Hand-over note, customer visit

The customer is a small specialist maker who sells engine parts for light aircraft through dealers. They want a floatless slide carburettor with a 40 mm throat, for piston engines up to about 80 hp. Their float carburettors misbehave when the aircraft banks or pitches. Expect 200 a year. It is a premium product: function and service come before price.

**Engine and fuel**
- Full power draws about 0.05 m³/s of air. Full rich should give about 12 parts of air to one of fuel by weight.
- The pilot must be able to lean the mixture in flight and to stop the fuel completely.
- Suction at idle reaches 0.65 bar.
- Petrol comes from a separate demand regulator, just under ambient pressure. If that weeps, the joints and the cut-off see 0.41 bar.
- The fuel hose is AN-6 (9/16-18, 37 degree flare). It comes from above on some engines and from below on others.

**Controls**
- Throttle: push-pull cable, 44 N, 50 mm stroke, M8 x 1 bulkhead thread, M5 on the moving rod. Its rigid guide sleeve stands 112 mm ahead of the bulkhead thread. The friction lock is at the cockpit knob.
- Mixture: 1.6 mm wire in a conduit just under 6 mm, also 44 N.
- Idle speed and idle mixture are set on the ground and must stay set under engine vibration.

**Fit**
- Air inlet: 2 1/4 inch (57 mm) hose.
- Engine side: four M6 on a 65 mm square. We also supply a 57 mm tube stub for engines with an intake hose.
- At most 250 mm across the air stream with the throttle wide open, not counting the cable's conduit, and 160 mm along it, stub included.
- At most 1.4 kg.

**Surroundings and service**
Under the cowl it gets to about 80 °C, with constant shaking. Dealers must be able to open, clean and reseal it with ordinary workshop tools.

The designer's answer:

## What the engine does to the throttle

Idle suction of 65 kPa on a 40 mm throat (1,257 mm²) presses the throttle on its seat with 82 N. The cable has 44 N to move it, so friction governs the slide.

At full power, 0.05 m³/s passes the throat less an 8 mm tube across it, 939 mm². That is 53 m/s, and a depression of ½ × 1.2 × 53² = 1.7 kPa to draw fuel with.

## Three choices that set the layout

| Choice | Taken | Rejected | Why it loses |
|---|---|---|---|
| Throttle | flat slide in a cavity 15.4 mm deep | round slide, at least 40 mm across | adds 25 mm along the air: 165 mm with the same hose ends and diffuser, against 160 |
| Fuel | spray tube across the throat, uncovered by the slide | tapered needle in one jet | feeds one spot, and needs a second valve for leaning and cut-off |
| Throttle cable | folded back under the body | in line with the rod | 38 mm of stroke and 112 mm of sleeve outside the wall, with a 129 mm housing and the idle needle's head: 291 mm, against 250 |

## Moving a slide that is sucked onto its seat

The slide is 14.25 mm thick and runs between a 1 mm PTFE glide and a land on the cover, with 0.15 mm of play before anodising. The land seats metal to metal on the body, so the rubber liner, squeezed from 1 to 0.8 mm, only seals.

The cable pulls 27.5 mm beside the rod, which cocks the rod in its guide. Two 10 mm PTFE-lined bushes in a row jam only above a friction of 20/(2 × 27.5) = 0.36. One bush would jam at 0.18. With 0.2 at the glide and 0.15 in the bushes, the cable needs 82 × 0.2 / (1 − 2 × 0.15 × 27.5/20) = 28 N. A dry metal seat at 0.35 would need 49 N, more than the cable has.

At 44 N the 5.9 mm rod sees 44 × 27.5 / 20.2 mm³ = 60 MPa; 304 yields at 205 MPa.

PTFE grows more than aluminium. A peg holds the glide near the edge that meters idle air. From there to the rod end is about 86 mm, which grows by 86 × 0.000107 × 60 K = 0.55 mm. The gap there is 0.9 mm.

## One tube that sprays, leans and shuts off

Thirty-six holes of 0.4 mm give 4.5 mm². At 1.7 kPa petrol leaves at 2.2 m/s. With a discharge factor of 0.7 that is 25 l/h, or about 12 parts of air to one of fuel.

A stainless sleeve travels with the slide and covers the unused holes. The holes crowd toward the rod end to follow the throat's open area. With the slide half way, 39 % of the throat is open. The sleeve has cleared 13 of the 36 holes, 36 %, and its tapered mouth has partly opened the next three. The sleeve floats in the slide with 0.3 mm all round, so the glide bears the vacuum, not the tube.

Turning the tube 90 degrees does the rest. The holes face across the air at full rich and turn into it as the mixture is leaned. A notch in the tube's fuel end closes the feed for the last 24 degrees. A running fit alone would weep at 0.41 bar, so a PTFE saddle, pressed on the tube by an O-ring, makes the seat.

The tube's fuel end steps through 8, 9 and 10 mm bores. Each O-ring enters its own bore and is never drawn across a port.

The mixture lever is 36 mm long. A cable at 44 N puts at most 1.58 N m on the stop, or 117 N on the pin at an arm of 13.5 mm. The finger bears at most 11 mm from the wall: 117 × 11 / 1.53 mm³ = 840 MPa. That calls for a hardened dowel, of about 1,700 MPa at 50 HRC; a soft pin would bend. The lever's arm is cranked into the anchor's plane, and the wire stays within 11 degrees of the anchor's bore.

## Idle settings that stay put

An M6 screw on the throttle rod meets the housing's end and sets 0 to 5 mm of opening; a nut locks it. Idle fuel leaves the tube by its own port and passes a needle with a V-notch. A spring under the needle's head holds its setting.

## Fuel from above or below

A gallery runs through the body with the same M14 x 1.5 port at each end. Inlet and plug change places. A 150-mesh finger screen sits in the inlet.

## Pieces at 200 a year

Casting would need patterns and still leave the fitted bores to be machined. Everything is made from stock material.

| Pieces | Material | Process |
|---|---|---|
| Body, cover, stop hub | aluminium 6061-T6 | milled, cover's spigot turned; anodised |
| Slide | aluminium 6061-T6 | milled, lapped, hard anodised, polished |
| Glide; feed saddle | PTFE | cut from sheet; turned |
| Liner, flange gaskets | NBR | cut from sheet |
| Metering sleeve, rod guide, mixture spindle | stainless 303 | turned |
| Throttle rod; tab; idle lug | stainless 304 | bent; laser-cut; milled; then TIG-welded |
| Lever spacer; idle spring | stainless 304 | turned; coiled |
| Spray tube, stoppers, plugs, idle jet, idle needle | brass C360 | turned |
| Mixture lever | mild steel S235 | laser-cut, bent, zinc plated |
| Inlet fitting, port plug | aluminium 6061-T6 | turned from hexagon bar |
| Cable end, cable anchor | free-cutting steel | turned, zinc plated |
| Cable bracket; mixture bracket | 6061-T6 angle; 5052-H32 sheet | sawn, milled and anodised; laser-cut |
| Adapter; intake tube | phenolic laminate; 6061-T6 | milled; sawn |

Screws, pins, bushes, fluoroelastomer O-rings, copper rings, circlip, shims, screen and throttle cable are bought.

## Putting it together, and opening it again

1. Press guide and stop pin into the body, lay in the saddle on its O-ring, and press in plugs and jet.
2. Lay in glide and slide, pass the welded rod through the guide, pin it, and fit the idle screw.
3. Feed the spray tube in from the fuel end. Add drag ring, spindle and pin, then shim and circlip, then hub, spacer, lever and nut.
4. Fit needle, plug and screened inlet.
5. Close with liner and cover. The last two cover screws also hold the throttle cable's bracket.
6. Add gaskets, mixture bracket, and adapter with its stub.

Hub and lever sit on a single flat, and the spindle's pin lies off the axis, so the valve cannot be timed wrongly. With the cover off and the slide shut, the rod's pin can be punched out through the throat; the sleeve's pin comes out once the slide is out. The M4 screws, flange screws, lever nut, anchor nut and cable rod take removable thread locker. Inlet and port plug have no lock yet, and need holes for lock wire.

## Check against the brief

Two hazards must be put right before release; the model still lacks the opening spring, longer rod guide, cut-back mixture lever and cavity drain that this takes:
- If the throttle cable parts, nothing drives the slide to a known position. A spring must draw it open, with a longer rod guide to bring the cable's load under 44 N and a mixture lever cut back to clear that guide.
- Fuel that collects in the slide cavity below the throat stays until the engine draws it off, and a backfire can light it. The cavity needs a drain, piped clear of the cowl, and the air it lets in at idle has to be worked out.

| Target | Verdict |
|---|---|
| 40 mm throat, 0.05 m³/s | met: 53 m/s past the tube |
| Banking and pitching | no float to tilt, but each 10 mm of height between regulator and tube shifts the 1.7 kPa by 0.07; the regulator's place must be set, and the mixture tested tilted |
| 12 to 1 at full rich | calculated; to be tested on a flow bench |
| Lean in flight, stop the fuel | provided; tightness at 0.41 bar to be tested |
| Throttle within 44 N | 28 N calculated at idle suction, on assumed friction, but 2 × 28 = 56 N, a miss, with an opening spring that beats the same friction. A guide 24 mm longer brings that to 2 × 82 × 0.2 / (1 − 2 × 0.15 × 27.5/44) = 40 N, without the rub of the slide's edges, which the rod cocks by pulling 16 mm off the throat's axis: too close to call met before the friction in glide, bushes and edges is measured; above 44 N a lever must spread the slide's 38 mm over the cable's 50, which cuts the pull by a quarter, as the width left allows only 7 mm more guide, worth about 1 N |
| Mixture within 44 N | estimated 0.4 N m on a 25 mm arm, 16 N; to be tested |
| Idle settings hold | nut and spring; to be tested under vibration |
| Hoses, cables, 65 mm square | met: 56 mm spigot in the 57 mm hose, 57 mm stub, AN-6 flare; 38 of 50 mm stroke, M8 x 1, M5, 6 mm conduit bore; M6 on 65 mm |
| Fuel from above or below | met: same port at both ends |
| 250 mm across | met as drawn: 226 mm wide open, needle three turns out; the longer guide pushes the idle lug, which comes within 8 mm of the wall, out by 17 mm, to 243 mm, and the 7 mm left must be checked once guide and spring are drawn |
| 160 mm along | met: 140.5 mm |
| 1.4 kg | 1.19 kg estimated; to be weighed |
| 80 °C, shaking | glide has room; petrol at ambient pressure boils well below 80 °C, so gallery and hose need cooling air or a heat shield; whole unit to be tested |
| Ordinary tools | keys, spanners, punch and circlip pliers open and clean it; the feed saddle's O-ring lies behind a pressed plug, and changing it through the tube's bore is to be tested |
| Price | not costed |

Trade-offs I accept:
- The rod has no seal. Its play draws in an estimated hundredth of the idle air.
- The drag ring's shim is picked for each unit, which costs assembly time.

Still open: rubber gaskets lie under the flange screws and can settle, so spring washers and a check of the 5 N m tightening are needed, and metal rings let into the gaskets must bear the screws.

design.py (build123d, millimetres) builds the pieces and their assembly, and ends with product, the parts list, where each made piece names the folder of its shop programs. Its other words: bodies: what moves as one, the first standing still; joins: how the copies of a body hold; joints: a tree, each at 0 in the pose drawn; after: joints that move first; holds_by: the pair that keeps a setting, or hand, or load; flexible: thin and springy; stops: copies that meet at the end of a range; springs: their two ends; order: each copy with the way it comes from, and how far; show: about six seconds of the product at work; stands: false if it is held, hung or bolted down; mounted: what a wall, door or bench holds; comes_out: pulls right out; part_of: the larger machine; yearly: how many are made in a year; spec: the ratings, loads, sizes and flows of such a product; drives: what moves each axis. Part 1 of 2:

FILE: design.py
"""Floatless flat-slide carburettor with a spray tube (throttle body injector), 40 mm throat.

X runs along the slide toward the fuel end, the air flows toward -Y, the port plug is on top.
Places count from the point where the throat's axis meets the spray tube's.
"""

import math

from build123d import *


# ---- Slide housing
ROD_END_X, FUEL_END_X = -73, 56
HOUSING_H, HOUSING_R = 60, 3
FRONT_Y, JOINT_Y = -14.5, 7.5  # engine side, cover side
LUG_X, LUG_Z, LUG_R, LUG_BLEND = -11.3, 33.8, 5.7, 9  # bosses of the middle cover screws
CORNER_INSET = 4.5
COVER_SCREWS = [(x, s * z) for x, z in ((ROD_END_X + CORNER_INSET, HOUSING_H / 2 - CORNER_INSET), (LUG_X, LUG_Z), (FUEL_END_X - CORNER_INSET, HOUSING_H / 2 - CORNER_INSET)) for s in (1, -1)]
COVER_TAP, COVER_DRILL = 10, 12.5  # depths of the M4 holes
THROAT_D = 40
CAVITY_X0, CAVITY_X1, CAVITY_H, CAVITY_R, FLOOR_Y = -63, 29, 48, 4.5, -7.9
RACK_HOLE, RACK_HOLE_D, RACK_HOLE_DEPTH = (-69.5, 5), 1.6, 3  # the anodiser's contact

# ---- Neck, fuel boss and engine flange
NECK_D = 60
BOSS_X0, BOSS_X1, BOSS_H, BOSS_R, BOSS_BLEND = 22, 45, 74, 2.5, 4.2
BOSS_REAR_Y, BOSS_FRONT_Y = -6, -29.5
RAMP_X, RAMP_BLEND = 16, 9
FLANGE_W, FLANGE_R, FLANGE_T, FLANGE_Y = 80, 5, 8, -43
BOLT_SQUARE = 65  # four-bolt carburettor flange, 2 9/16 inch
FLANGE_BOLTS = [(sx * BOLT_SQUARE / 2, sz * BOLT_SQUARE / 2) for sx in (-1, 1) for sz in (1, -1)]
FLANGE_SCREW_L, FLANGE_TAP, FLANGE_DRILL = 28, 11.5, 13  # the screws pass right through the flange, and go 1.6 d into the fuel boss
OUTLET_D, DIFFUSER_Y = 54, -12

# ---- Fuel ways
PORT_X, PORT_Y = 33, -19.5
PORT_D, PORT_PITCH, PORT_TAP, PORT_DRILL = 14, 1.5, 14, 16.5  # M14 x 1.5 port to DIN 3852
SPOT_FACE_D, SPOT_FACE_DEPTH, PORT_LEAD_IN = 23, 0.5, 0.2  # the copper ring's seat, cut square to the thread
PORT_SEAT_Z = BOSS_H / 2 - SPOT_FACE_DEPTH
GALLERY_D = 10
FEED_X, FEED_D = 35.5, 3.5  # gallery to spray tube
# The cut-off's seat is a PTFE saddle round the feed. The O-ring behind it seals it to the body and presses it on the spray tube, as in a ball valve.
SADDLE_D, SADDLE_L, SADDLE_BACK_Y, SADDLE_ROOM = 6.4, 5.1, -8.5, 6.5
RING_CORD, RING_FITTED = 1.5, 1.2  # the saddle's ring and the drag ring are squeezed by 20 %
IDLE_X, IDLE_Z, IDLE_WAY_D = 43.2, -6, 4  # the idle way grazes the tube's bore and runs on to the needle
WAY_PLUG_D, FEED_PLUG_D = 4.2, 6.8  # pressed plugs close the two drillings, and the cover's land keeps them in
WAY_PLUG_L, WAY_PLUG_CHAMFER, WAY_SEAT_DEPTH = 2.4, 0.1, 2.5
NEEDLE_Y, NEEDLE_Z = -10.5, -8
NEEDLE_D, NEEDLE_PITCH, NEEDLE_TAP = 5, 0.5, 6.5
JET_X, JET_D, JET_L, JET_BORE = 40.5, 4, 8, 2  # the jet's outer face
JET_PRESS, JET_FREE = 0.02, 4  # only its inner half is pressed; the half that the needle runs in stands free and keeps its reamed size
JET_CONE, JET_PILOT = 0.2, (3.9, 0.6)  # the needle's seat, at 45 degrees; diameter and length of the end that goes in first
NEEDLE_CORE, NEEDLE_GLAND = (NEEDLE_D - NEEDLE_PITCH, 7.3), (4.2, FUEL_END_X - JET_X + JET_FREE)  # diameter, depth
JET_SEAT, IDLE_OUTLET = (JET_D, FUEL_END_X - JET_X + JET_L), (3.5, 39.5)  # diameter, depth
SEAL_LEAD_IN = 30  # degrees, wherever an O-ring enters a bore
SEAL_SECTION, SEAL_GROOVE_W = 0.825, 1.4  # a cord of 1 is squeezed by 17 %
LEAD_IN = 0.5
PRESS, PRESS_CHAMFER = 0.03, 0.3  # interference and lead-in of the pressed pieces

# ---- Liner, cover and air inlet
# The liner is the cover's gasket, a narrow frame of white nitrile, 60 Shore A, that runs inside every screw.
# The cover's land and a pad under each screw reach through it and seat on the body: they set its squeeze and the slide's play, and bear the screws.
LINER_T, LINER_FITTED, COVER_T = 1, 0.8, 3.5
LAND_INSET, LAND_R, LAND_PLAY = 3.5, 1.5, 0.4  # from the housing's edge; its corners; room for the liner to spread
PAD_D, PAD_LANE, PAD_PLAY = 6.5, 3.1, 0.25  # the lane lies between pad and land
COVER_Y = JOINT_Y + LINER_FITTED
COVER_BACK_Y = COVER_Y + COVER_T
SPIGOT_D, SPIGOT_L = 56, 29  # for 2 1/4 inch air hose; length from the cover's joint face
SPIGOT_BEAD_GROOVE = (22, 26, 1.2)  # from, to, depth
SPIGOT_WAIST = (11.5, 17.5, 1.3)
MOUTH_D, MOUTH_FROM = 52, 5  # bell mouth
M4_CLEAR, M6_CLEAR = 4.5, 6.6

# ---- Slide and throttle rod
OPENING, IDLE_GAP, IDLE_GAP_MOST = 34.5, 2, 5
# The vacuum presses the lapped slide on a glide of solid PTFE. A peg on the cavity's floor holds the glide at the edge that meters the idle air.
GLIDE_T, GLIDE_PLAY, GLIDE_GROWTH = 1, 0.4, 0.5  # play all round, and more at the rod end, toward which it grows when hot
PEG_X, PEG_D, PEG_H, PEG_PLAY = 23.4, 3, 3.5, 0.1  # it ends just short of the spray tube, which keeps the glide on it; the slide's notch passes round it
SLIDE_PLAY = 0.15  # 0.12 once anodised
SLIDE_T = JOINT_Y - FLOOR_Y - GLIDE_T - SLIDE_PLAY
SLIDE_Y = FLOOR_Y + GLIDE_T + SLIDE_PLAY / 2  # its engine-side face
SLIDE_H = CAVITY_H - 0.2
SLIDE_L = CAVITY_X1 - CAVITY_X0 - THROAT_D - 0.5
SLIDE_R, HORN_R = 5, 1
NOTCH_X = THROAT_D - OPENING
VENT_Z, VENT_D = 15, 5
IDLE_AIR_AT, IDLE_AIR_D = (-26, 9), 3.3  # with the rod's hollow pin, 10 square mm
METER_D, METER_L, METER_ROOM = 11, 44, 11.6  # the metering sleeve floats in the slide, so that the glide bears the vacuum
# Its mouth is tapered. A hole opens by the gap over it, in 2 mm of travel, and the next has begun by then: the fuel rises without steps.
METER_MOUTH_D, METER_MOUTH_L, METER_PROUD = 8.3, 3, 1.5  # the last: how far it stands out of the slide's notch
# The sleeve's pin never comes over the throat, even with the slide shut. Both pins of the slide go in from the cover side, down to a step.
METER_PIN_D, METER_PIN_AT, METER_PIN_Z = 1.5, 2.5, 5.4  # from the slide's rear end; its full width lies in the sleeve's groove
METER_PUNCH_D, ROD_PUNCH_D = 1.2, 2  # below the steps, for the punch that drives the pins out
METER_GROOVE_D, METER_GROOVE_W = 9, METER_PIN_D + 0.05
ROD_SOCKET_D, ROD_SOCKET_DEPTH, ROD_PIN_HOLE = 6.5, 20.5, 2.6  # the slide floats along its pin, so that only the guide locates the rod
ROD_D, ROD_Z = 5.9, -16  # bright rod; its play in the bushes draws in a hundredth of the idle air, and needs no seal
# With the idle screw backed out and the slide shut, the rod's pin stands over the throat and is punched out; at idle the cover keeps it in.
ROD_IN, ROD_PIN_AT = 20, 14  # from the slide's rear end
ROD_X = NOTCH_X + CAVITY_X0 + ROD_IN  # the rod's inner end
ARM_X, ROD_BEND_R, ROD_LEG = -136.5, 11, 19.5
# The cable pulls 27.5 beside the rod. Two PTFE-lined bushes in a row run free up to a friction of 0.35.
BUSH_BORE, BUSH_OD, BUSH_L = 6, 8, 10  # ISO 3547 wrapped bush
GUIDE_D, GUIDE_NOSE_D, GUIDE_L, GUIDE_ROOM = 10, 9.9, 2 * BUSH_L, 10.8  # the guide's nose reaches into the slide
GUIDE_SEAT_L = CAVITY_X0 - ROD_END_X
GUIDE_ROOM_DEPTH = GUIDE_L - GUIDE_SEAT_L + 0.5
CROSS_PIN_D, CROSS_PIN_L = 2.5, 12
PIN_STEP_DEPTH = (SLIDE_T + CROSS_PIN_L) / 2
CABLE_Z = -43.5
TAB_W, TAB_T, TAB_TOP, TAB_BOTTOM, TAB_R, TAB_HOLE = 13, 2.5, 22, -12, 3, 5.5  # from the cable's axis
IDLE_SCREW_Y, IDLE_SCREW_L = -10.5, 25
IDLE_SCREW_X = ROD_END_X - (OPENING - IDLE_GAP) - IDLE_SCREW_L  # under its head
IDLE_LUG_X, IDLE_LUG_T, IDLE_LUG_AF, IDLE_LUG_NECK = -121.3, 6, 10, 4.5

# ---- Spray tube and mixture control
TUBE_BORE_D, TUBE_D, TUBE_ID = 8, 7.97, 4
STEADY_BORE_D = 8.1  # at the rod end: reamed from its own side, so its play takes up 0.05 of offset
TUBE_X0, TUBE_X1 = -83, 59
SOCKET_D, SOCKET_PLAY, SOCKET_LEAD_IN = 7, 0.03, 0.15  # the spindle goes onto the tube's stepped end as far as the shoulder
# The holes crowd toward the rod end, so that their open area follows the throat's within a tenth from idle to wide open.
SPRAY_D, SPRAY_COUNT, SPRAY_SPAN, SPRAY_GRADE, SPRAY_STAGGER = 0.4, 36, 38.5, 0.73, 0.5
SPRAY_HOLES = [(round(THROAT_D / 2 - SPRAY_SPAN * (k / SPRAY_COUNT) ** SPRAY_GRADE, 1), SPRAY_STAGGER * (-1) ** k) for k in range(1, SPRAY_COUNT + 1)]
# The mixture is leaned by turning the holes into the air stream. The tube's fuel end is a rotary cut-off, wide open at the rich end of that range.
# Its bore is stepped, so that no O-ring is drawn across a port; only the feed land is a close fit.
INNER_BORE_D, FEED_BORE_D, IDLE_BORE_D, FEED_PLAY, IDLE_PLAY = 8.05, 9, 10, 0.03, 0.05
TUBE_SEALS = [(INNER_BORE_D, 30.3), (FEED_BORE_D, 39.6), (IDLE_BORE_D, 52)]  # bore, place
STEP_PAST_SEAL, SHOULDER_PAST_SEAL, TUBE_RELIEF_W, TUBE_RELIEF_DEPTH = 1.8, 2.2, 0.8, 0.15  # where the next bore and the next land begin
IDLE_PORT_X, IDLE_PORT_D, FEED_NOTCH_W, FEED_NOTCH_FLOOR = 43.9, 2, FEED_D, 1  # the last from the axis
FEED_SHUT = 24  # degrees from the cut-off stop at which the notch's edge meets the feed; at the stop the whole saddle lies on the land
FEED_NOTCH_TURN = 180 - FEED_SHUT - math.degrees(math.asin(FEED_D / FEED_BORE_D) + math.acos(2 * FEED_NOTCH_FLOOR / FEED_BORE_D))  # from the spray holes
# Shim and circlip go on last, and set the drag ring's squeeze. The shim is picked for each unit, from 0.1 to 0.9 in steps of 0.1,
# to draw the tube 0.3 past the place where the ring first touches.
SHIM_T, CLIP_T, CLIP_GROOVE_D, CLIP_GROOVE_W = 0.5, 1, 9.6, 1.1  # DIN 988, DIN 471
STOPPER_D, STOPPER_L, STOPPER_IN, STOPPER_WAY_D = 4.2, 5, 10, 4.3  # the inner one passes freely through the stepped end, and is pressed in behind it
DRAG_SEAT_D, DRAG_SEAT_DEPTH, DRAG_LEAD_IN = 11.6, 0.3, 0.2  # the drag ring's groove, cut square to the bore
SPINDLE_X = ROD_END_X + DRAG_SEAT_DEPTH - RING_FITTED
SPINDLE_AF, SPINDLE_HEX_L, SPINDLE_SEAT_D, SPINDLE_SEAT_L, SPINDLE_L = 11, 12.1, 9.9, 10, 33.6
SPINDLE_SOCKET_DEPTH, SPINDLE_PILOT = 9.5, (6.8, 10.1)
# The valve goes together one way only: its pin lies below the axis, and hub and lever sit on a single flat.
SPINDLE_PIN_X, SPINDLE_PIN_OFF = -80, 0.7  # the pin's chamfers stand outside the hexagon, so that it bears on the whole of both walls
SPINDLE_FLAT, SPINDLE_COLLAR_L, SPINDLE_RELIEF = 4.05, 1.5, (6.3, 1.9)  # the flat from the axis; the seat runs on into the lever by the collar's length
SEAT_PLAY, SEAT_CORNER_R = 0.2, 1.6  # hub and lever slide onto the seat and are clamped by the nut; with them off, the spindle's pin is punched out
SPINDLE_CLOCK = -30  # the lever's direction, from +Z toward +Y
HUB_X = SPINDLE_X - SPINDLE_HEX_L
LEVER_X = HUB_X - SPINDLE_SEAT_L
HUB_D, HUB_L, HUB_FLAT = 19, 8, 8.5
SPACER_D, SPACER_BORE, SPACER_L = 13, SPINDLE_SEAT_D + SEAT_PLAY, SPINDLE_SEAT_L - HUB_L  # bears the lever against the nut
FINGER_W, FINGER_R0, FINGER_R1, FINGER_L, FINGER_ROOT = 4.6, 6.6, 17, 7, 2
STOP_PIN_Z, STOP_PIN_D, STOP_PIN_L, STOP_PIN_IN = 14, 2.5, 20, 6
STOP_PIN_SEAT_D, STOP_PIN_PILOT = 2.48, (2.3, 7.5)  # an undersize dowel reamer, as the body is aluminium; drilled before it
MIXTURE_TURN = 90
FINGER_OFF = math.degrees(math.asin((FINGER_W + STOP_PIN_D) / 2 / STOP_PIN_Z))
FINGER_ANGLES = (FINGER_OFF - SPINDLE_CLOCK, -MIXTURE_TURN - FINGER_OFF - SPINDLE_CLOCK)
GUARD_T, GUARD_ANGLE = 2.4, MIXTURE_TURN + FINGER_OFF - SPINDLE_CLOCK  # the second finger covers one end of the spindle's pin, and this lug the other
LEVER_T, LEVER_BEND_R, LEVER_MOUTH, LEVER_JAW = 2, 1.6, 6.7, 5.5  # the fork's mouth is narrower than the seat, so the lever comes off only over the thread
LEVER_HEEL_R, LEVER_HEEL_Y, LEVER_ARM_W = 12.3, 5.5, 7.5  # the heel clears the throttle rod
# The arm is cranked into the plane of the cable's anchor, and the eye swings about the anchor's height: the wire stays within 11 degrees of straight.
ANCHOR_AT, ANCHOR_CLOCK = (-85.5, 31.5), 87
LEVER_REACH, LEVER_EYE_Y, LEVER_HOLE = 36, -2, 2.2  # the Z-bend of the cable's 1.6 wire pivots in the eye
LEVER_CRANK_AT, LEVER_KNEE, LEVER_CRANK = 20, 29, ANCHOR_AT[0] - LEVER_X + LEVER_T / 2
LEVER_TAB_X, LEVER_TAB_Y, LEVER_TAB_L = -5, HUB_FLAT + 0.4, 9.5  # the tab's lower edge clears the throttle rod at full rich

# ---- Plug, inlet and idle needle
PORT_HEX_AF, PORT_HEX_L = 19, 5.5
PORT_THREAD_L, PORT_PILOT_L, PORT_RELIEF = 13, 1.2, (11.8, 3)  # the pilot under the head centres the copper ring
SEAL_RING_BORE, SEAL_RING_D, SEAL_RING_T = PORT_D + 0.2, 22, 1.5
FLARE_D, FLARE_PITCH, FLARE_L, FLARE_NOSE_D, FLARE_CONE, INLET_BORE = 14.29, 25.4 / 18, 14, 12, 37, 7.5  # AN-6: 9/16-18 UNF
SCREEN_D, SCREEN_L, SCREEN_IN = 8, 54, 5  # it ends just short of the plug, which keeps it in its seat
# The needle's pin runs in the jet and meters by a tapering V-notch, which passes what the screen does; the blunt cone behind it is the seat.
NEEDLE_PIN_D, NEEDLE_PIN_L, NEEDLE_WAIST_D = JET_BORE - 0.03, 2.3, 2.8
NEEDLE_NOTCH_ANGLE, NEEDLE_NOTCH_L, NEEDLE_NOTCH_DEPTHS = 60, 2.1, (0.45, 0.15)  # at the point, at its inner end
NEEDLE_LAND_D, NEEDLE_LAND_AT, NEEDLE_SEAL_AT = 4.05, 6.5, 8.25  # the last two from the point
NEEDLE_TURNS_OPEN = 1.5  # passes 1.5 litres an hour at idle, and the first spray hole the rest
NEEDLE_X = JET_X - JET_CONE - (JET_BORE - NEEDLE_PIN_D) / 2 - NEEDLE_PIN_L + NEEDLE_TURNS_OPEN * NEEDLE_PITCH  # its point
NEEDLE_STEM_L, NEEDLE_THREAD_L, NEEDLE_SHANK_D, NEEDLE_HEAD_D, NEEDLE_HEAD_L, NEEDLE_SLOT = 12.25, 7.5, 4.3, 8, 4, (1, 1.5)
SPRING_OD, SPRING_WIRE, SPRING_FITTED, SPRING_FREE, SPRING_COILS = 7, 0.7, 7.5, 11, 4
NEEDLE_NECK = FUEL_END_X + SPRING_FITTED - NEEDLE_X  # point to the underside of the head

# ---- Throttle cable and its bracket
CLAMP_X0, CLAMP_X1, CLAMP_T, CLAMP_R = 42, 62.5, 3, 3
CLAMP_LEG_Y, CLAMP_SLOPE_Z, CLAMP_LOBE_R, CLAMP_HOLE = -5.5, -18, 8, 8.2
CABLE_END_X, CABLE_END_AF, CABLE_END_HEX_L, CABLE_END_STUD_L, CABLE_END_TAP, CABLE_END_DRILL = -130, 8, 13, 22.5, 7.5, 9
CABLE_ROD_D, CABLE_ROD_X1, CABLE_ROD_IN = 5, -10, 6
SLEEVE_D, SLEEVE_X0, BULKHEAD_X, FERRULE_X = 6.5, -60, (52, 72), 88
CONDUIT_D, CONDUIT_PITCH, CONDUIT_STRAIGHT_TO, CONDUIT_BEND_R, CONDUIT_TURNS = 5.1, 2.3, 110, 520, 78

GASKET_T, GASKET_FITTED, GASKET_W = 1, 0.85, 85
BRACKET_T, BRACKET_R = 2, 2
BRACKET_Y = FLANGE_Y - GASKET_FITTED
BRACKET_OUTLINE = [(42.5, -42.5), (42.5, 41), (-43.5, 41), (-46.5, 39.5), (-58.5, 54), (-111.3, 54), (-111.3, 19), (-61, -42.5)]
ANCHOR_D, ANCHOR_PITCH, ANCHOR_AF, ANCHOR_HEAD_L, ANCHOR_THREAD_L, ANCHOR_BORE, ANCHOR_RELIEF = 12, 1.25, 18, 10.5, 8.5, 6, (10.2, 1.9)
# The mixture cable's conduit goes in to a shoulder, and a set screw holds it there.
ANCHOR_SHOULDER, ANCHOR_WIRE_D, ANCHOR_FLARE = 8, 3, 1  # the first from the head's bearing face
ANCHOR_SCREW_AT, ANCHOR_SCREW_L = 4, 6  # M4
ADAPTER_W, ADAPTER_T = 86, 13
ADAPTER_Y = BRACKET_Y - BRACKET_T - GASKET_FITTED
ADAPTER_SOCKET_D, ADAPTER_SOCKET_DEPTH, ADAPTER_CHAMFER, GLUE_HOLE_D = 57.2, 11, 1, 4
GLUE_HOLE_SIDES = [Vector(0, 1, 0), Vector(-1, 0, 0)]  # the adapter's top edge and its rod-end edge
INTAKE_D, INTAKE_WALL, INTAKE_L = 57, 1.5, 54.5

AXIS_HEIGHT = PORT_SEAT_Z + SEAL_RING_T + PORT_HEX_L + FLARE_L  # the inlet fitting is the lowest piece

# ---- Standard parts
SOCKET_HEADS = {4: (7, 3), 6: (10, 5)}  # ISO 4762: head, key
KNURL_COUNT, KNURL_R, KNURL_DEPTH, FINE_KNURL_DEPTH = 36, 0.6, 0.12, 0.03  # the straight knurl on their heads; the stainless ones have the fine one
NUTS = {"M5": (5, 8, 4.7), "M6": (6, 10, 5.2), "M8": (8, 13, 6.8), "M8 thin": (8, 13, 4), "M12 thin": (12, 18, 6)}  # thread, across flats, height
SPRING_WASHERS = {6: (11.8, 1.6, 2.5), 8: (14.8, 2, 3)}  # DIN 127 B: outside, thickness, width
LARGE_WASHER_T, LOCK_COLLAR_L, LOCK_SLIT = 1, 1.5, 0.4
CORE = {4: 3.3, 5: 4.2, 6: 5}  # tap drills

X, Y, Z = Vector(1, 0, 0), Vector(0, 1, 0), Vector(0, 0, 1)
UP = (Align.CENTER, Align.CENTER, Align.MIN)


def across(y):
    """The plane square to the throat at y. Sketches on it are in (x, z), and extrude toward the engine."""
    return Plane.XZ.offset(-y)


def drill(at, way, *steps, lead_in=0):
    """Cuts a stepped hole into the piece being built; steps are (diameter, depth)."""
    corners, top = [(0, 0), (steps[0][0] / 2 + lead_in, 0)] if lead_in else [(0, 0)], lead_in
    for d, depth in steps:
        corners, top = [*corners, (d / 2, top), (d / 2, depth)], depth
    revolve(Plane(at, z_dir=way) * half_section([*corners, (0, top)]), Axis(at, way), mode=Mode.SUBTRACT)


def seal_bore(at, way, mouth_d, *steps):
    """Cuts a stepped bore whose every step leads an O-ring in on a cone; steps are (diameter, depth)."""
    corners, wider, top = [(0, 0), (mouth_d / 2, 0)], mouth_d, 0
    for d, depth in steps:
        corners += [(d / 2, top + (wider - d) / 2 / math.tan(math.radians(SEAL_LEAD_IN))), (d / 2, depth)]
        wider, top = d, depth
    revolve(Plane(at, z_dir=way) * half_section([*corners, (0, top)]), Axis(at, way), mode=Mode.SUBTRACT)


def groove(z, width, d):
    """Cuts a groove round the turned piece being built, from z upward."""
    revolve(half_section([(d / 2, z), (d, z), (d, z + width), (d / 2, z + width)]), Axis.Z, mode=Mode.SUBTRACT)


def half_section(points):
    """A turned piece's half section, from (radius, z) corners."""
    with BuildSketch(Plane.XZ, mode=Mode.PRIVATE) as section:
        with BuildLine():
            Polyline(points, close=True)
        make_face()
    return section.sketch


def hexagon(af, z0, z1, chamfered=(True, True)):
    """A length of hexagon bar, corners on X, with its ends turned to 30 degrees."""
    r, corner = af / 2, af / math.sqrt(3) + 0.2
    drop = (corner - r) * math.tan(math.radians(30))
    with BuildPart(mode=Mode.PRIVATE) as bar:
        with BuildSketch(Plane.XY.offset(z0)):
            RegularPolygon(r, 6, major_radius=False)
        extrude(amount=z1 - z0)
        revolve(half_section([(0, z0), (r, z0), (corner, z0 + drop * chamfered[0]), (corner, z1 - drop * chamfered[1]), (r, z1), (0, z1)]), Axis.Z, mode=Mode.INTERSECT)
    return bar.part


def near(shapes, *spots):
    return [min(shapes, key=lambda s: (s.center() - Vector(spot)).length) for spot in spots]


# ---- Outlines, in (x, z)
def housing_outline():
    with BuildSketch(mode=Mode.PRIVATE) as outline:
        with Locations(((ROD_END_X + FUEL_END_X) / 2, 0)):
            RectangleRounded(FUEL_END_X - ROD_END_X, HOUSING_H, HOUSING_R)
        with Locations((LUG_X, LUG_Z), (LUG_X, -LUG_Z)):
            Circle(LUG_R)
        fillet([v for v in outline.vertices() if abs(v.X - LUG_X) < LUG_R and abs(abs(v.Y) - HOUSING_H / 2) < 0.01], LUG_BLEND)
    return outline.sketch


def pad_outline():
    """The fuel boss where it rises from the housing."""
    low, high = HOUSING_H / 2, BOSS_H / 2
    with BuildSketch(mode=Mode.PRIVATE) as outline:
        top = [(FUEL_END_X - HOUSING_R, low), (BOSS_X1, low), (BOSS_X1, high), (BOSS_X0 - 1, high), (RAMP_X, low), (0, low)]
        Polygon(*top, *[(x, -z) for x, z in reversed(top)], align=None)
        fillet(near(outline.vertices(), (BOSS_X1, low), (BOSS_X1, -low)), BOSS_BLEND)
        fillet(near(outline.vertices(), (RAMP_X, low), (RAMP_X, -low)), RAMP_BLEND)
        fillet([v for v in outline.vertices() if abs(v.Y) > high - 0.01], BOSS_R)
    return outline.sketch


def neck_outline():
    """Round the throat, sweeping up into the fuel boss."""
    r, high = NECK_D / 2, BOSS_H / 2
    with BuildSketch(mode=Mode.PRIVATE) as outline:
        with BuildLine():
            ThreePointArc((0, r), (-r, 0), (0, -r))
            TangentArc((0, -r), (BOSS_X0, -high), tangent=(1, 0))
            Polyline((BOSS_X0, -high), (BOSS_X1, -high), (BOSS_X1, high), (BOSS_X0, high))
            TangentArc((0, r), (BOSS_X0, high), tangent=(1, 0))
        make_face()
        fillet([v for v in outline.vertices() if abs(v.Y) > high - 0.01], BOSS_R)
    return outline.sketch


def flange_outline():
    with BuildSketch(mode=Mode.PRIVATE) as outline:
        RectangleRounded(FLANGE_W, FLANGE_W, FLANGE_R)
    return outline.sketch


def cavity_outline():
    with BuildSketch(mode=Mode.PRIVATE) as outline:
        with Locations(((CAVITY_X0 + CAVITY_X1) / 2, 0)):
            RectangleRounded(CAVITY_X1 - CAVITY_X0, CAVITY_H, CAVITY_R)
    return outline.sketch


def land_outline(grown=0):
    """The cover's land, which leaves the liner a lane round each corner screw."""
    middle, inset = (ROD_END_X + FUEL_END_X) / 2, LAND_INSET - grown
    with BuildSketch(mode=Mode.PRIVATE) as outline:
        with Locations((middle, 0)):
            Rectangle(FUEL_END_X - ROD_END_X - 2 * inset, HOUSING_H - 2 * inset)
        with Locations(*COVER_SCREWS[:2], *COVER_SCREWS[-2:]):
            Circle(PAD_D / 2 + PAD_LANE - grown, mode=Mode.SUBTRACT)
        fillet(outline.edges().filter_by(GeomType.LINE).vertices(), LAND_R + grown)
    return outline.sketch


def pads_outline(grown=0):
    with BuildSketch(mode=Mode.PRIVATE) as outline:
        with Locations(*COVER_SCREWS):
            Circle(PAD_D / 2 + grown)
    return outline.sketch


# ---- Carburettor
VALVE_MOUTH_D = IDLE_BORE_D + 0.8
VALVE_BORES = [(IDLE_BORE_D, FUEL_END_X - TUBE_SEALS[1][1] - STEP_PAST_SEAL), (FEED_BORE_D, FUEL_END_X - TUBE_SEALS[0][1] - STEP_PAST_SEAL), (INNER_BORE_D, FUEL_END_X - CAVITY_X1)]
FEED_WAY = [(FEED_PLUG_D, WAY_SEAT_DEPTH), (SADDLE_ROOM, JOINT_Y - SADDLE_BACK_Y + RING_FITTED), (FEED_D, JOINT_Y - PORT_Y)]  # diameter, depth
IDLE_WAY = [(WAY_PLUG_D, WAY_SEAT_DEPTH), (IDLE_WAY_D, JOINT_Y - NEEDLE_Y)]


def make_body():
    with BuildPart() as body:
        extrude(across(JOINT_Y) * housing_outline(), JOINT_Y - FRONT_Y, dir=-Y)
        extrude(across(BOSS_REAR_Y) * pad_outline(), BOSS_REAR_Y - FRONT_Y, dir=-Y)
        extrude(across(FRONT_Y) * neck_outline(), FRONT_Y - FLANGE_Y - FLANGE_T, dir=-Y)
        with BuildSketch(across(BOSS_FRONT_Y)):  # the boss is cut back to the flange's edge
            Circle(FLANGE_W)
            add(flange_outline(), mode=Mode.SUBTRACT)
        extrude(amount=BOSS_FRONT_Y - FLANGE_Y, mode=Mode.SUBTRACT)
        extrude(across(FLANGE_Y + FLANGE_T) * flange_outline(), FLANGE_T, dir=-Y)
        # slide cavity, throat and diffuser
        extrude(across(JOINT_Y) * cavity_outline(), JOINT_Y - FLOOR_Y, dir=-Y, mode=Mode.SUBTRACT)
        with BuildSketch(across(FLOOR_Y)):
            with Locations((PEG_X, 0)):
                Circle(PEG_D / 2)
        extrude(amount=PEG_H, dir=Y)
        chamfer(body.edges(Select.LAST).sort_by(Axis.Y)[-1], LEAD_IN)
        drill((0, FLOOR_Y, 0), -Y, (THROAT_D, FLOOR_Y - DIFFUSER_Y))
        with Locations(across(DIFFUSER_Y)):
            Cone(THROAT_D / 2, OUTLET_D / 2, DIFFUSER_Y - FLANGE_Y, align=UP, mode=Mode.SUBTRACT)
        for x, z in COVER_SCREWS:
            drill((x, JOINT_Y, z), -Y, (4, COVER_TAP), (CORE[4], COVER_DRILL))
        for x, z in FLANGE_BOLTS:
            drill((x, FLANGE_Y, z), Y, (6, FLANGE_TAP), (CORE[6], FLANGE_DRILL))
        drill((RACK_HOLE[0], FRONT_Y, RACK_HOLE[1]), Y, (RACK_HOLE_D, RACK_HOLE_DEPTH))
        # end walls: spray tube, rod guide, stop pin
        drill((ROD_END_X, 0, 0), X, (DRAG_SEAT_D, DRAG_SEAT_DEPTH))
        drill((ROD_END_X + DRAG_SEAT_DEPTH, 0, 0), X, (STEADY_BORE_D, CAVITY_X0 - ROD_END_X), lead_in=DRAG_LEAD_IN)
        seal_bore((FUEL_END_X, 0, 0), -X, VALVE_MOUTH_D, *VALVE_BORES)
        drill((ROD_END_X, 0, ROD_Z), X, (GUIDE_D, GUIDE_SEAT_L + 1), lead_in=LEAD_IN)
        drill((ROD_END_X, 0, STOP_PIN_Z), X, (STOP_PIN_SEAT_D, STOP_PIN_IN), STOP_PIN_PILOT)
        # fuel gallery with a port at each end
        for side in (1, -1):
            drill((PORT_X, PORT_Y, side * BOSS_H / 2), -side * Z, (SPOT_FACE_D, SPOT_FACE_DEPTH))
            drill((PORT_X, PORT_Y, side * PORT_SEAT_Z), -side * Z, (PORT_D, PORT_TAP), (PORT_D - PORT_PITCH, PORT_DRILL), (GALLERY_D, PORT_SEAT_Z), lead_in=PORT_LEAD_IN)
        # gallery to spray tube; spray tube to idle needle; needle, jet and outlet into the throat
        drill((FEED_X, JOINT_Y, 0), -Y, *FEED_WAY)
        drill((IDLE_X, JOINT_Y, IDLE_Z), -Y, *IDLE_WAY)
        drill((FUEL_END_X, NEEDLE_Y, NEEDLE_Z), -X, (NEEDLE_D, NEEDLE_TAP), JET_SEAT, IDLE_OUTLET)
        seal_bore((FUEL_END_X, NEEDLE_Y, NEEDLE_Z), -X, NEEDLE_D, NEEDLE_CORE, NEEDLE_GLAND)
    return body.part


def spigot_outside():
    """Half section of the spigot's outside: (radius, z) corners, and (radius, z) half way along each arc."""
    r = SPIGOT_D / 2
    return [((r, z0), (r - depth, (z0 + z1) / 2), (r, z1)) for z0, z1, depth in (SPIGOT_WAIST, SPIGOT_BEAD_GROOVE)]


def make_cover():
    """Its joint face is z = 0; x is the carburettor's X."""
    r = SPIGOT_D / 2
    with BuildPart() as cover:
        extrude(housing_outline(), COVER_T, dir=Z)
        extrude(land_outline(), LINER_FITTED, dir=-Z)
        extrude(pads_outline(), LINER_FITTED, dir=-Z)
        with BuildSketch(Plane.XZ):
            with BuildLine():
                waist, bead = spigot_outside()
                Polyline((0, COVER_T), (r, COVER_T), waist[0])
                ThreePointArc(*waist)
                Line(waist[2], bead[0])
                ThreePointArc(*bead)
                Polyline(bead[2], (r, SPIGOT_L - LEAD_IN), (r - LEAD_IN, SPIGOT_L), (0, SPIGOT_L), (0, COVER_T))
            make_face()
        revolve(axis=Axis.Z)
        with BuildSketch(Plane.XZ):  # throat and bell mouth
            with BuildLine():
                Polyline((MOUTH_D / 2, SPIGOT_L), (0, SPIGOT_L), (0, -LINER_FITTED), (THROAT_D / 2, -LINER_FITTED), (THROAT_D / 2, MOUTH_FROM))
                TangentArc((THROAT_D / 2, MOUTH_FROM), (MOUTH_D / 2, SPIGOT_L), tangent=(0, 1))
            make_face()
        revolve(axis=Axis.Z, mode=Mode.SUBTRACT)
        for x, y in COVER_SCREWS:
            drill((x, y, -LINER_FITTED), Z, (M4_CLEAR, LINER_FITTED + COVER_T))
    return cover.part


def make_liner():
    with BuildPart() as liner:
        with BuildSketch():
            add(housing_outline())
            add(land_outline(LAND_PLAY), mode=Mode.SUBTRACT)
            add(pads_outline(PAD_PLAY), mode=Mode.SUBTRACT)
        extrude(amount=LINER_T)
    return liner.part


def make_glide():
    """x is the carburettor's X, and y its -Z."""
    with BuildPart() as glide:
        with BuildSketch() as outline:
            with Locations(((CAVITY_X0 + GLIDE_GROWTH + CAVITY_X1) / 2, 0)):
                RectangleRounded(CAVITY_X1 - CAVITY_X0 - GLIDE_GROWTH - 2 * GLIDE_PLAY, CAVITY_H - 2 * GLIDE_PLAY, CAVITY_R)
            corner = (CAVITY_X0 + GUIDE_ROOM_DEPTH, -ROD_Z - GUIDE_ROOM / 2)
            with Locations(corner):  # it lifts out past the rod guide's nose
                Rectangle(GUIDE_L, CAVITY_H, align=(Align.MAX, Align.MIN), mode=Mode.SUBTRACT)
            fillet(near(outline.vertices(), corner, (corner[0], CAVITY_H / 2), (CAVITY_X0, corner[1])), HORN_R)
            Circle(THROAT_D / 2, mode=Mode.SUBTRACT)
            with Locations((PEG_X, 0)):
                Circle((PEG_D + PEG_PLAY) / 2, mode=Mode.SUBTRACT)
        extrude(amount=GLIDE_T)
    return glide.part


def slide_outline():
    with BuildSketch(mode=Mode.PRIVATE) as outline:
        with Locations((CAVITY_X0 + SLIDE_L / 2, 0)):
            RectangleRounded(SLIDE_L, SLIDE_H, SLIDE_R)
        Circle(THROAT_D / 2, mode=Mode.SUBTRACT)
        fillet([v for v in outline.vertices() if abs(math.hypot(v.X, v.Y) - THROAT_D / 2) < 0.01 and abs(v.Y) > 1], HORN_R)
    return outline.sketch


def make_slide():
    """The notch's centre is the origin, and the spray tube lies on X."""
    with BuildPart() as slide:
        extrude(across(SLIDE_Y) * slide_outline(), SLIDE_T, dir=Y)
        chamfer(slide.faces().filter_by(Axis.Y).edges(), LEAD_IN)
        drill((CAVITY_X0, 0, 0), X, (METER_ROOM, SLIDE_L))
        drill((CAVITY_X0, 0, VENT_Z), X, (VENT_D, SLIDE_L + 1))
        drill((CAVITY_X0, 0, ROD_Z), X, (GUIDE_ROOM, GUIDE_ROOM_DEPTH), (ROD_SOCKET_D, ROD_SOCKET_DEPTH))
        drill((CAVITY_X0 + ROD_PIN_AT, SLIDE_Y + SLIDE_T, ROD_Z), -Y, (CROSS_PIN_D, PIN_STEP_DEPTH), (ROD_PUNCH_D, SLIDE_T))
        drill((CAVITY_X0 + METER_PIN_AT, SLIDE_Y + SLIDE_T, METER_PIN_Z), -Y, (METER_PIN_D, PIN_STEP_DEPTH), (METER_PUNCH_D, SLIDE_T))
        drill((IDLE_AIR_AT[0], SLIDE_Y, IDLE_AIR_AT[1]), Y, (IDLE_AIR_D, SLIDE_T))
    return slide.part


METER_X = METER_PROUD - THROAT_D / 2  # the sleeve's mouth, from the notch's centre
METER_GROOVE_AT = METER_X - CAVITY_X0 - METER_PIN_AT - METER_GROOVE_W / 2


def make_metering_sleeve():
    """Its mouth at z = 0 stands in the slide's notch, and uncovers the spray holes."""
    with BuildPart() as sleeve:
        Cylinder(METER_D / 2, METER_L, align=UP)
        groove(METER_GROOVE_AT, METER_GROOVE_W, METER_GROOVE_D)
        drill((0, 0, 0), Z, (TUBE_BORE_D, METER_L))
        Cone(METER_MOUTH_D / 2, TUBE_BORE_D / 2, METER_MOUTH_L, align=UP, mode=Mode.SUBTRACT)
    return sleeve.part


GUIDE_PROFILE = [  # (radius, distance from the outer end)
    ((GUIDE_D + PRESS) / 2, 0), ((GUIDE_D + PRESS) / 2, GUIDE_SEAT_L - LEAD_IN), (GUIDE_NOSE_D / 2, GUIDE_SEAT_L),
    (GUIDE_NOSE_D / 2, GUIDE_L - PRESS_CHAMFER), (GUIDE_NOSE_D / 2 - PRESS_CHAMFER, GUIDE_L),
]


def make_rod_guide():
    """Pressed in until its outer end, z = 0, is flush with the body."""
    with BuildPart() as guide:
        revolve(half_section([(0, 0), *GUIDE_PROFILE, (0, GUIDE_L)]), Axis.Z)
        drill((0, 0, GUIDE_L), -Z, (BUSH_OD, GUIDE_L), lead_in=PRESS_CHAMFER)
    return guide.part


def make_throttle_rod():
    """From its inner end along -X, then down."""
    run = ROD_X - ARM_X
    with BuildPart() as rod:
        with BuildLine(Plane.XZ) as path:
            FilletPolyline((0, 0), (-run, 0), (-run, -ROD_LEG), radius=ROD_BEND_R)
        with BuildSketch(Plane.YZ):
            Circle(ROD_D / 2)
        sweep(path=path.line)
        chamfer(rod.edges().sort_by(Axis.X)[-1], LEAD_IN)
        drill((ROD_PIN_AT - ROD_IN, -ROD_D, 0), Y, (ROD_PIN_HOLE, 2 * ROD_D))
    return rod.part


def make_rod_tab():
    """The cable's hole is the origin; the rod's leg lies in the fork."""
    with BuildPart() as tab:
        with BuildSketch() as outline:
            with Locations((0, (TAB_TOP + TAB_BOTTOM) / 2)):
                RectangleRounded(TAB_W, TAB_TOP - TAB_BOTTOM, TAB_R)
            with Locations((0, ROD_Z - ROD_LEG - CABLE_Z)):
                Rectangle(ROD_D + 0.1, TAB_TOP, align=(Align.CENTER, Align.MIN), mode=Mode.SUBTRACT)
            Circle(TAB_HOLE / 2, mode=Mode.SUBTRACT)
        extrude(amount=TAB_T)
    return tab.part


def make_idle_lug():
    """A hexagon on a short neck, whose saddle lies on the throttle rod."""
    with BuildPart() as lug:
        with BuildSketch() as outline:
            RegularPolygon(IDLE_LUG_AF / 2, 6, major_radius=False)
            Rectangle(-IDLE_SCREW_Y, IDLE_LUG_NECK, align=(Align.MIN, Align.CENTER))
            fillet([v for v in outline.vertices() if abs(abs(v.Y) - IDLE_LUG_NECK / 2) < 0.01 and v.X < IDLE_LUG_AF / 2], 2)
            with Locations((-IDLE_SCREW_Y, 0)):
                Circle(ROD_D / 2, mode=Mode.SUBTRACT)
            Circle(6 / 2, mode=Mode.SUBTRACT)
        extrude(amount=IDLE_LUG_T)
    return lug.part


FEED_LAND_X, IDLE_LAND_X = (x + SHOULDER_PAST_SEAL for _, x in TUBE_SEALS[:2])
FEED_LAND_D = FEED_BORE_D - FEED_PLAY
FEED_RAMP_L = (FEED_LAND_D - TUBE_D) / 2 / math.tan(math.radians(SEAL_LEAD_IN))  # a cone pushes the saddle back as the tube goes in
TUBE_LANDS = [  # diameter, from, to
    (SOCKET_D - SOCKET_PLAY, TUBE_X0, SPINDLE_X), (TUBE_D, SPINDLE_X, FEED_LAND_X - FEED_RAMP_L), (FEED_LAND_D, FEED_LAND_X, IDLE_LAND_X), (IDLE_BORE_D - IDLE_PLAY, IDLE_LAND_X, TUBE_X1),
]
TUBE_GROOVES = sorted([  # near edge, width, diameter
    *[(x - SEAL_GROOVE_W / 2, SEAL_GROOVE_W, bore - 2 * SEAL_SECTION) for bore, x in TUBE_SEALS],
    *[(x - TUBE_RELIEF_W, TUBE_RELIEF_W, bore - 2 * TUBE_RELIEF_DEPTH) for bore, x in ((SOCKET_D, SPINDLE_X), (FEED_BORE_D, IDLE_LAND_X))],
    (FUEL_END_X + SHIM_T + CLIP_T - CLIP_GROOVE_W, CLIP_GROOVE_W, CLIP_GROOVE_D),
])


def make_spray_tube():
    """z is the carburettor's X. The spray holes and the idle port look along +x; the feed notch is turned from there toward -y."""
    with BuildPart() as tube:
        revolve(half_section([(0, TUBE_X0), *[(d / 2, z) for d, *ends in TUBE_LANDS for z in ends], (0, TUBE_X1)]), Axis.Z)
        chamfer([e for e in tube.edges().filter_by(GeomType.CIRCLE) if not TUBE_X0 + 1 < e.center().Z < TUBE_X1 - 1], PRESS_CHAMFER)
        for z, width, d in TUBE_GROOVES:
            groove(z, width, d)
        drill((0, 0, TUBE_X0), Z, (STOPPER_WAY_D, STOPPER_IN), (STOPPER_D, STOPPER_IN + STOPPER_L), (TUBE_ID, TUBE_X1 - TUBE_X0), lead_in=LEAD_IN)
        drill((0, 0, TUBE_X1), -Z, (STOPPER_D, STOPPER_L))
        with Locations(*[Plane((0, y, z), z_dir=X) for z, y in SPRAY_HOLES]):
            Cylinder(SPRAY_D / 2, TUBE_D, align=UP, mode=Mode.SUBTRACT)
        drill((0, 0, IDLE_PORT_X), X, (IDLE_PORT_D, TUBE_D))
        with Locations(Rot(Z=-FEED_NOTCH_TURN) * Pos(FEED_NOTCH_FLOOR, 0, FEED_X)):
            Box(TUBE_D, 2 * TUBE_D, FEED_NOTCH_W, align=(Align.MIN, Align.CENTER, Align.CENTER), mode=Mode.SUBTRACT)
        drill((-TUBE_D, -SPINDLE_PIN_OFF, SPINDLE_PIN_X), X, (CROSS_PIN_D, 2 * TUBE_D))
    return tube.part


def make_tube_stopper():
    with BuildPart() as stopper:
        Cylinder((STOPPER_D + PRESS) / 2, STOPPER_L, align=UP)
        chamfer(stopper.edges().sort_by(Axis.Z)[-1], PRESS_CHAMFER)
    return stopper.part


def pressed_plug(seat_d):
    with BuildPart() as plug:
        Cylinder((seat_d + PRESS) / 2, WAY_PLUG_L, align=UP)
        chamfer(plug.edges().sort_by(Axis.Z)[-1], WAY_PLUG_CHAMFER)
    return plug.part


def make_way_plug():
    return pressed_plug(WAY_PLUG_D)


def make_feed_plug():
    return pressed_plug(FEED_PLUG_D)


def make_feed_saddle():
    """Its O-ring bears on z = 0; the spray tube lies in it along x."""
    with BuildPart() as saddle:
        Cylinder(SADDLE_D / 2, SADDLE_L, align=UP)
        drill((0, 0, 0), Z, (FEED_D, SADDLE_L))
        drill((-SADDLE_D, 0, -SADDLE_BACK_Y), X, (FEED_LAND_D, 2 * SADDLE_D))
    return saddle.part


def threaded_end(d, z0, length, relief):
    """(radius, z) corners of a threaded stem that stands on a shoulder at z0: relief, thread, chamfer."""
    root, width = relief
    step = (d - root) / 2
    return [(root / 2, z0), (root / 2, z0 + width), (d / 2, z0 + width), (d / 2, z0 + length - step), (root / 2, z0 + length)]


SPINDLE_SHOULDER = SPINDLE_HEX_L + SPINDLE_SEAT_L + SPINDLE_COLLAR_L
SPINDLE_STEM = [
    (SPINDLE_SEAT_D / 2, SPINDLE_HEX_L), (SPINDLE_SEAT_D / 2, SPINDLE_SHOULDER - PRESS_CHAMFER), (SPINDLE_SEAT_D / 2 - PRESS_CHAMFER, SPINDLE_SHOULDER), (8 / 2, SPINDLE_SHOULDER),
    *threaded_end(8, SPINDLE_SHOULDER, SPINDLE_L - SPINDLE_SHOULDER, SPINDLE_RELIEF),
]
SPINDLE_PIN_WAY = Vector(1, 0, 0).rotate(Axis.Z, 30)  # through two flats of the hexagon
SPINDLE_PIN_AT = SPINDLE_PIN_WAY.rotate(Axis.Z, 90) * SPINDLE_PIN_OFF + Z * (SPINDLE_X - SPINDLE_PIN_X)


def make_mixture_spindle():
    """The socket's mouth is z = 0; the flat for hub and lever looks along x."""
    with BuildPart() as spindle:
        add(hexagon(SPINDLE_AF, 0, SPINDLE_HEX_L, (True, False)))
        revolve(half_section([(0, SPINDLE_HEX_L), *SPINDLE_STEM, (0, SPINDLE_L)]), Axis.Z)
        with Locations((SPINDLE_FLAT + 1, 0, SPINDLE_HEX_L)):
            Box(2, SPINDLE_AF, SPINDLE_SHOULDER - SPINDLE_HEX_L, align=UP, mode=Mode.SUBTRACT)
        drill((0, 0, 0), Z, (SOCKET_D, SPINDLE_SOCKET_DEPTH), SPINDLE_PILOT, lead_in=SOCKET_LEAD_IN)
        drill(SPINDLE_PIN_AT - SPINDLE_PIN_WAY * SPINDLE_AF, SPINDLE_PIN_WAY, (CROSS_PIN_D, 2 * SPINDLE_AF))
    return spindle.part


def seat_outline():
    """The hole in hub and lever, whose flat lies toward +y."""
    with BuildSketch(mode=Mode.PRIVATE) as outline:
        Circle((SPINDLE_SEAT_D + SEAT_PLAY) / 2)
        with Locations((0, SPINDLE_FLAT + SEAT_PLAY / 2)):
            Rectangle(HUB_D, HUB_D, align=(Align.CENTER, Align.MIN), mode=Mode.SUBTRACT)
        fillet([v for v in outline.vertices() if abs(v.Y) > 1], SEAT_CORNER_R)
    return outline.sketch


def hub_outline():
    with BuildSketch(mode=Mode.PRIVATE) as outline:
        Circle(HUB_D / 2)
        with Locations((0, HUB_FLAT)):  # for the lever's tab
            Rectangle(HUB_D, HUB_D, align=(Align.CENTER, Align.MIN), mode=Mode.SUBTRACT)
    return outline.sketch

def finger_outline():
    """The two stop fingers, and the lug that guards the spindle's pin."""
    with BuildSketch(mode=Mode.PRIVATE) as outline:
        with Locations(Rot(Z=GUARD_ANGLE) * Pos(FINGER_R0, 0)):
            Rectangle(GUARD_T, FINGER_W, align=(Align.MIN, Align.CENTER))
        with Locations(*[Rot(Z=a) * Pos((FINGER_R0 + FINGER_R1) / 2, 0) for a in FINGER_ANGLES]):
            Rectangle(FINGER_R1 - FINGER_R0, FINGER_W)
    return outline.sketch


def make_stop_hub():
    """It seats on the spindle's hexagon at z = 0; the fingers reach back beside the hexagon."""
    with BuildPart() as hub:
        extrude(hub_outline(), HUB_L, dir=Z)
        extrude(finger_outline() & hub_outline(), FINGER_ROOT, dir=-Z)
        extrude(Pos(Z=-FINGER_ROOT) * finger_outline(), FINGER_L - FINGER_ROOT, dir=-Z)
        extrude(seat_outline(), HUB_L, dir=Z, mode=Mode.SUBTRACT)
    return hub.part


def make_lever_spacer():
    with BuildPart() as spacer:
        Cylinder(SPACER_D / 2, SPACER_L, align=UP)
        drill((0, 0, 0), Z, (SPACER_BORE, SPACER_L))
    return spacer.part


LEVER_INNER, LEVER_OUTER = -LEVER_MOUTH / 2, -LEVER_MOUTH / 2 - LEVER_ARM_W  # the arm's edges
LEVER_BEND_Y = LEVER_TAB_Y - LEVER_BEND_R  # where the tab's bend begins
CRANK_FROM, CRANK_TO = LEVER_CRANK_AT - LEVER_BEND_R - 1, LEVER_CRANK_AT + LEVER_T + LEVER_BEND_R + 1


def lever_root_outline(tab_to, arm_to):
    """The fork, with its tab running out to y = tab_to and its arm to x = arm_to."""
    with BuildSketch(mode=Mode.PRIVATE) as outline:
        Polygon((-LEVER_HEEL_R, LEVER_OUTER), (0, LEVER_OUTER), (0, LEVER_BEND_Y), (LEVER_TAB_X, LEVER_BEND_Y), (-LEVER_HEEL_R, LEVER_HEEL_Y), align=None)
        Circle(LEVER_HEEL_R, mode=Mode.INTERSECT)
        Polygon((0, LEVER_OUTER), (arm_to, LEVER_OUTER), (arm_to, LEVER_INNER), (LEVER_JAW, LEVER_INNER), (LEVER_JAW, tab_to), (LEVER_TAB_X, tab_to), (LEVER_TAB_X, 0), align=None)
        add(seat_outline(), mode=Mode.SUBTRACT)
        Rectangle(LEVER_JAW + 1, LEVER_MOUTH, align=(Align.MIN, Align.CENTER), mode=Mode.SUBTRACT)
    return outline.sketch


def lever_tip_outline():
    """The arm beyond its crank."""
    knee, eye = Vector(LEVER_KNEE, (LEVER_INNER + LEVER_OUTER) / 2), Vector(LEVER_REACH, LEVER_EYE_Y)
    with BuildSketch(mode=Mode.PRIVATE) as outline:
        with Locations(knee):
            Rectangle(LEVER_KNEE - CRANK_TO, LEVER_ARM_W, align=(Align.MAX, Align.CENTER))
        SlotCenterPoint((knee + eye) / 2, eye, LEVER_ARM_W)
        with Locations((CRANK_TO, 0)):
            Rectangle(LEVER_REACH, LEVER_REACH, align=(Align.MIN, Align.CENTER), mode=Mode.INTERSECT)
        with Locations(eye):
            Circle(LEVER_HOLE / 2, mode=Mode.SUBTRACT)
    return outline.sketch


def make_mixture_lever():
    near_x, far_x, low = LEVER_CRANK_AT, LEVER_CRANK_AT + LEVER_T, -LEVER_CRANK
    with BuildPart() as lever:
        extrude(lever_root_outline(LEVER_BEND_Y, CRANK_FROM), LEVER_T, dir=Z)
        with BuildSketch(across(LEVER_INNER)) as crank:
            Polygon((CRANK_FROM, 0), (near_x, 0), (near_x, low), (CRANK_TO, low), (CRANK_TO, low + LEVER_T), (far_x, low + LEVER_T), (far_x, LEVER_T), (CRANK_FROM, LEVER_T), align=None)
            fillet(near(crank.vertices(), (near_x, 0), (far_x, low + LEVER_T)), LEVER_BEND_R)
            fillet(near(crank.vertices(), (near_x, low), (far_x, LEVER_T)), LEVER_BEND_R + LEVER_T)
        extrude(amount=LEVER_ARM_W)
        extrude(Pos(Z=low) * lever_tip_outline(), LEVER_T, dir=Z)
        with BuildSketch(Plane.YZ.offset(LEVER_TAB_X)):  # the tab, bent down over the hub's flat
            with Locations((LEVER_BEND_Y, -LEVER_BEND_R)):
                Circle(LEVER_BEND_R + LEVER_T)
                Circle(LEVER_BEND_R, mode=Mode.SUBTRACT)
                Rectangle(LEVER_TAB_L, LEVER_TAB_L, align=Align.MIN, mode=Mode.INTERSECT)
            with Locations((LEVER_TAB_Y, -LEVER_TAB_L)):
                Rectangle(LEVER_T, LEVER_TAB_L - LEVER_BEND_R, align=Align.MIN)
        extrude(amount=LEVER_JAW - LEVER_TAB_X)
    return lever.part


PORT_PILOT = [(PORT_D / 2, 0), (PORT_D / 2, PORT_PILOT_L)]
PORT_STEM = threaded_end(PORT_D, PORT_PILOT_L, PORT_THREAD_L - PORT_PILOT_L, PORT_RELIEF)
FLARE_CONE_L = (FLARE_NOSE_D - INLET_BORE - 0.6) / 2 / math.tan(math.radians(FLARE_CONE))
FLARE_STEM = [*threaded_end(FLARE_D, 0, FLARE_L - FLARE_CONE_L - 0.5, (FLARE_NOSE_D, 2.5)), (FLARE_NOSE_D / 2, FLARE_L - FLARE_CONE_L), (INLET_BORE / 2 + 0.3, FLARE_L)]


def make_port_plug():
    """The head bears at z = 0, and the thread points up."""
    with BuildPart() as plug:
        add(hexagon(PORT_HEX_AF, -PORT_HEX_L, 0, (True, False)))
        revolve(half_section([(0, 0), *PORT_PILOT, *PORT_STEM, (0, PORT_THREAD_L)]), Axis.Z)
    return plug.part


def make_inlet_fitting():
    with BuildPart() as fitting:
        add(make_port_plug())
        revolve(half_section([(r, -PORT_HEX_L - z) for r, z in [(0, 0), *FLARE_STEM, (0, FLARE_L)]]), Axis.Z)
        drill((0, 0, PORT_THREAD_L), -Z, (SCREEN_D, SCREEN_IN), (INLET_BORE, PORT_THREAD_L + PORT_HEX_L + FLARE_L))
    return fitting.part


def make_idle_jet():
    """The needle's seat is at z = 0."""
    with BuildPart() as jet:
        Cylinder((JET_D + JET_PRESS) / 2, JET_L, align=UP)
        groove(JET_L - JET_PILOT[1], JET_PILOT[1], JET_PILOT[0])
        drill((0, 0, 0), Z, (JET_BORE, JET_L), lead_in=JET_CONE)
    return jet.part


NEEDLE_PROFILE = [  # (radius, distance from the point)
    (NEEDLE_PIN_D / 2, 0), (NEEDLE_PIN_D / 2, NEEDLE_PIN_L), (NEEDLE_WAIST_D / 2, NEEDLE_PIN_L + (NEEDLE_WAIST_D - NEEDLE_PIN_D) / 2),
    (NEEDLE_WAIST_D / 2, NEEDLE_LAND_AT - (NEEDLE_LAND_D - NEEDLE_WAIST_D)), (NEEDLE_LAND_D / 2, NEEDLE_LAND_AT), (NEEDLE_LAND_D / 2, NEEDLE_STEM_L),
    (NEEDLE_D / 2, NEEDLE_STEM_L + (NEEDLE_D - NEEDLE_LAND_D) / 2), (NEEDLE_D / 2, NEEDLE_STEM_L + NEEDLE_THREAD_L), (NEEDLE_SHANK_D / 2, NEEDLE_STEM_L + NEEDLE_THREAD_L),
    (NEEDLE_SHANK_D / 2, NEEDLE_NECK), (NEEDLE_HEAD_D / 2, NEEDLE_NECK), (NEEDLE_HEAD_D / 2, NEEDLE_NECK + NEEDLE_HEAD_L),
]
NEEDLE_GROOVE = (NEEDLE_SEAL_AT - SEAL_GROOVE_W / 2, SEAL_GROOVE_W, NEEDLE_GLAND[0] - 2 * SEAL_SECTION)
NEEDLE_NOTCH = [(NEEDLE_PIN_D / 2 - depth, z) for depth, z in zip(NEEDLE_NOTCH_DEPTHS, (0, NEEDLE_NOTCH_L))]  # (x, z) at the ends of its root


def make_idle_needle():
    top = NEEDLE_NECK + NEEDLE_HEAD_L
    with BuildPart() as needle:
        revolve(half_section([(0, 0), *NEEDLE_PROFILE, (0, top)]), Axis.Z)
        groove(*NEEDLE_GROOVE)
        flank = math.tan(math.radians(NEEDLE_NOTCH_ANGLE / 2))
        for x, z in NEEDLE_NOTCH:
            with BuildSketch(Plane.XY.offset(z)):
                Polygon((x, 0), (x + 1, -flank), (x + 1, flank), align=None)
        loft(ruled=True, mode=Mode.SUBTRACT)
        with Locations((0, 0, top - NEEDLE_SLOT[1])):
            Box(2 * NEEDLE_HEAD_D, *NEEDLE_SLOT, align=UP, mode=Mode.SUBTRACT)
    return needle.part


def make_idle_spring():
    """The room that the coils take as fitted."""
    with BuildPart() as spring:
        Cylinder(SPRING_OD / 2, SPRING_FITTED, align=UP)
        drill((0, 0, 0), Z, (SPRING_OD - 2 * SPRING_WIRE, SPRING_FITTED))
    return spring.part


def clamp_leg_outline():
    """The cable bracket seen from the fuel end, in (y, z)."""
    back, top = COVER_BACK_Y + CLAMP_T, HOUSING_H / 2
    with BuildSketch(mode=Mode.PRIVATE) as outline:
        Polygon((back, top), (COVER_BACK_Y, top), (CLAMP_LEG_Y, CLAMP_SLOPE_Z), (CLAMP_LEG_Y, CABLE_Z - CLAMP_LOBE_R), (CLAMP_LOBE_R, CABLE_Z - CLAMP_LOBE_R), (back, -top), align=None)
        fillet(outline.vertices().group_by(Axis.Y)[0], CLAMP_LOBE_R / 2)
        with Locations((0, CABLE_Z)):
            Circle(CLAMP_HOLE / 2, mode=Mode.SUBTRACT)
    return outline.sketch


def clamp_foot_outline():
    with BuildSketch(mode=Mode.PRIVATE) as outline:
        with Locations((CLAMP_X0, 0)):
            Rectangle(CLAMP_X1 - CLAMP_X0, HOUSING_H, align=(Align.MIN, Align.CENTER))
        fillet(outline.vertices().group_by(Axis.X)[0], CLAMP_R)
        with Locations(*COVER_SCREWS[-2:]):
            Circle(M4_CLEAR / 2, mode=Mode.SUBTRACT)
    return outline.sketch


def make_cable_bracket():
    with BuildPart() as bracket:
        extrude(across(COVER_BACK_Y) * clamp_foot_outline(), CLAMP_T, dir=Y)
        extrude(Plane.YZ.offset(CLAMP_X1) * clamp_leg_outline(), CLAMP_T, dir=-X)
    return bracket.part


CABLE_END_STEM = threaded_end(5, 0, CABLE_END_STUD_L, (3.9, 1.5))
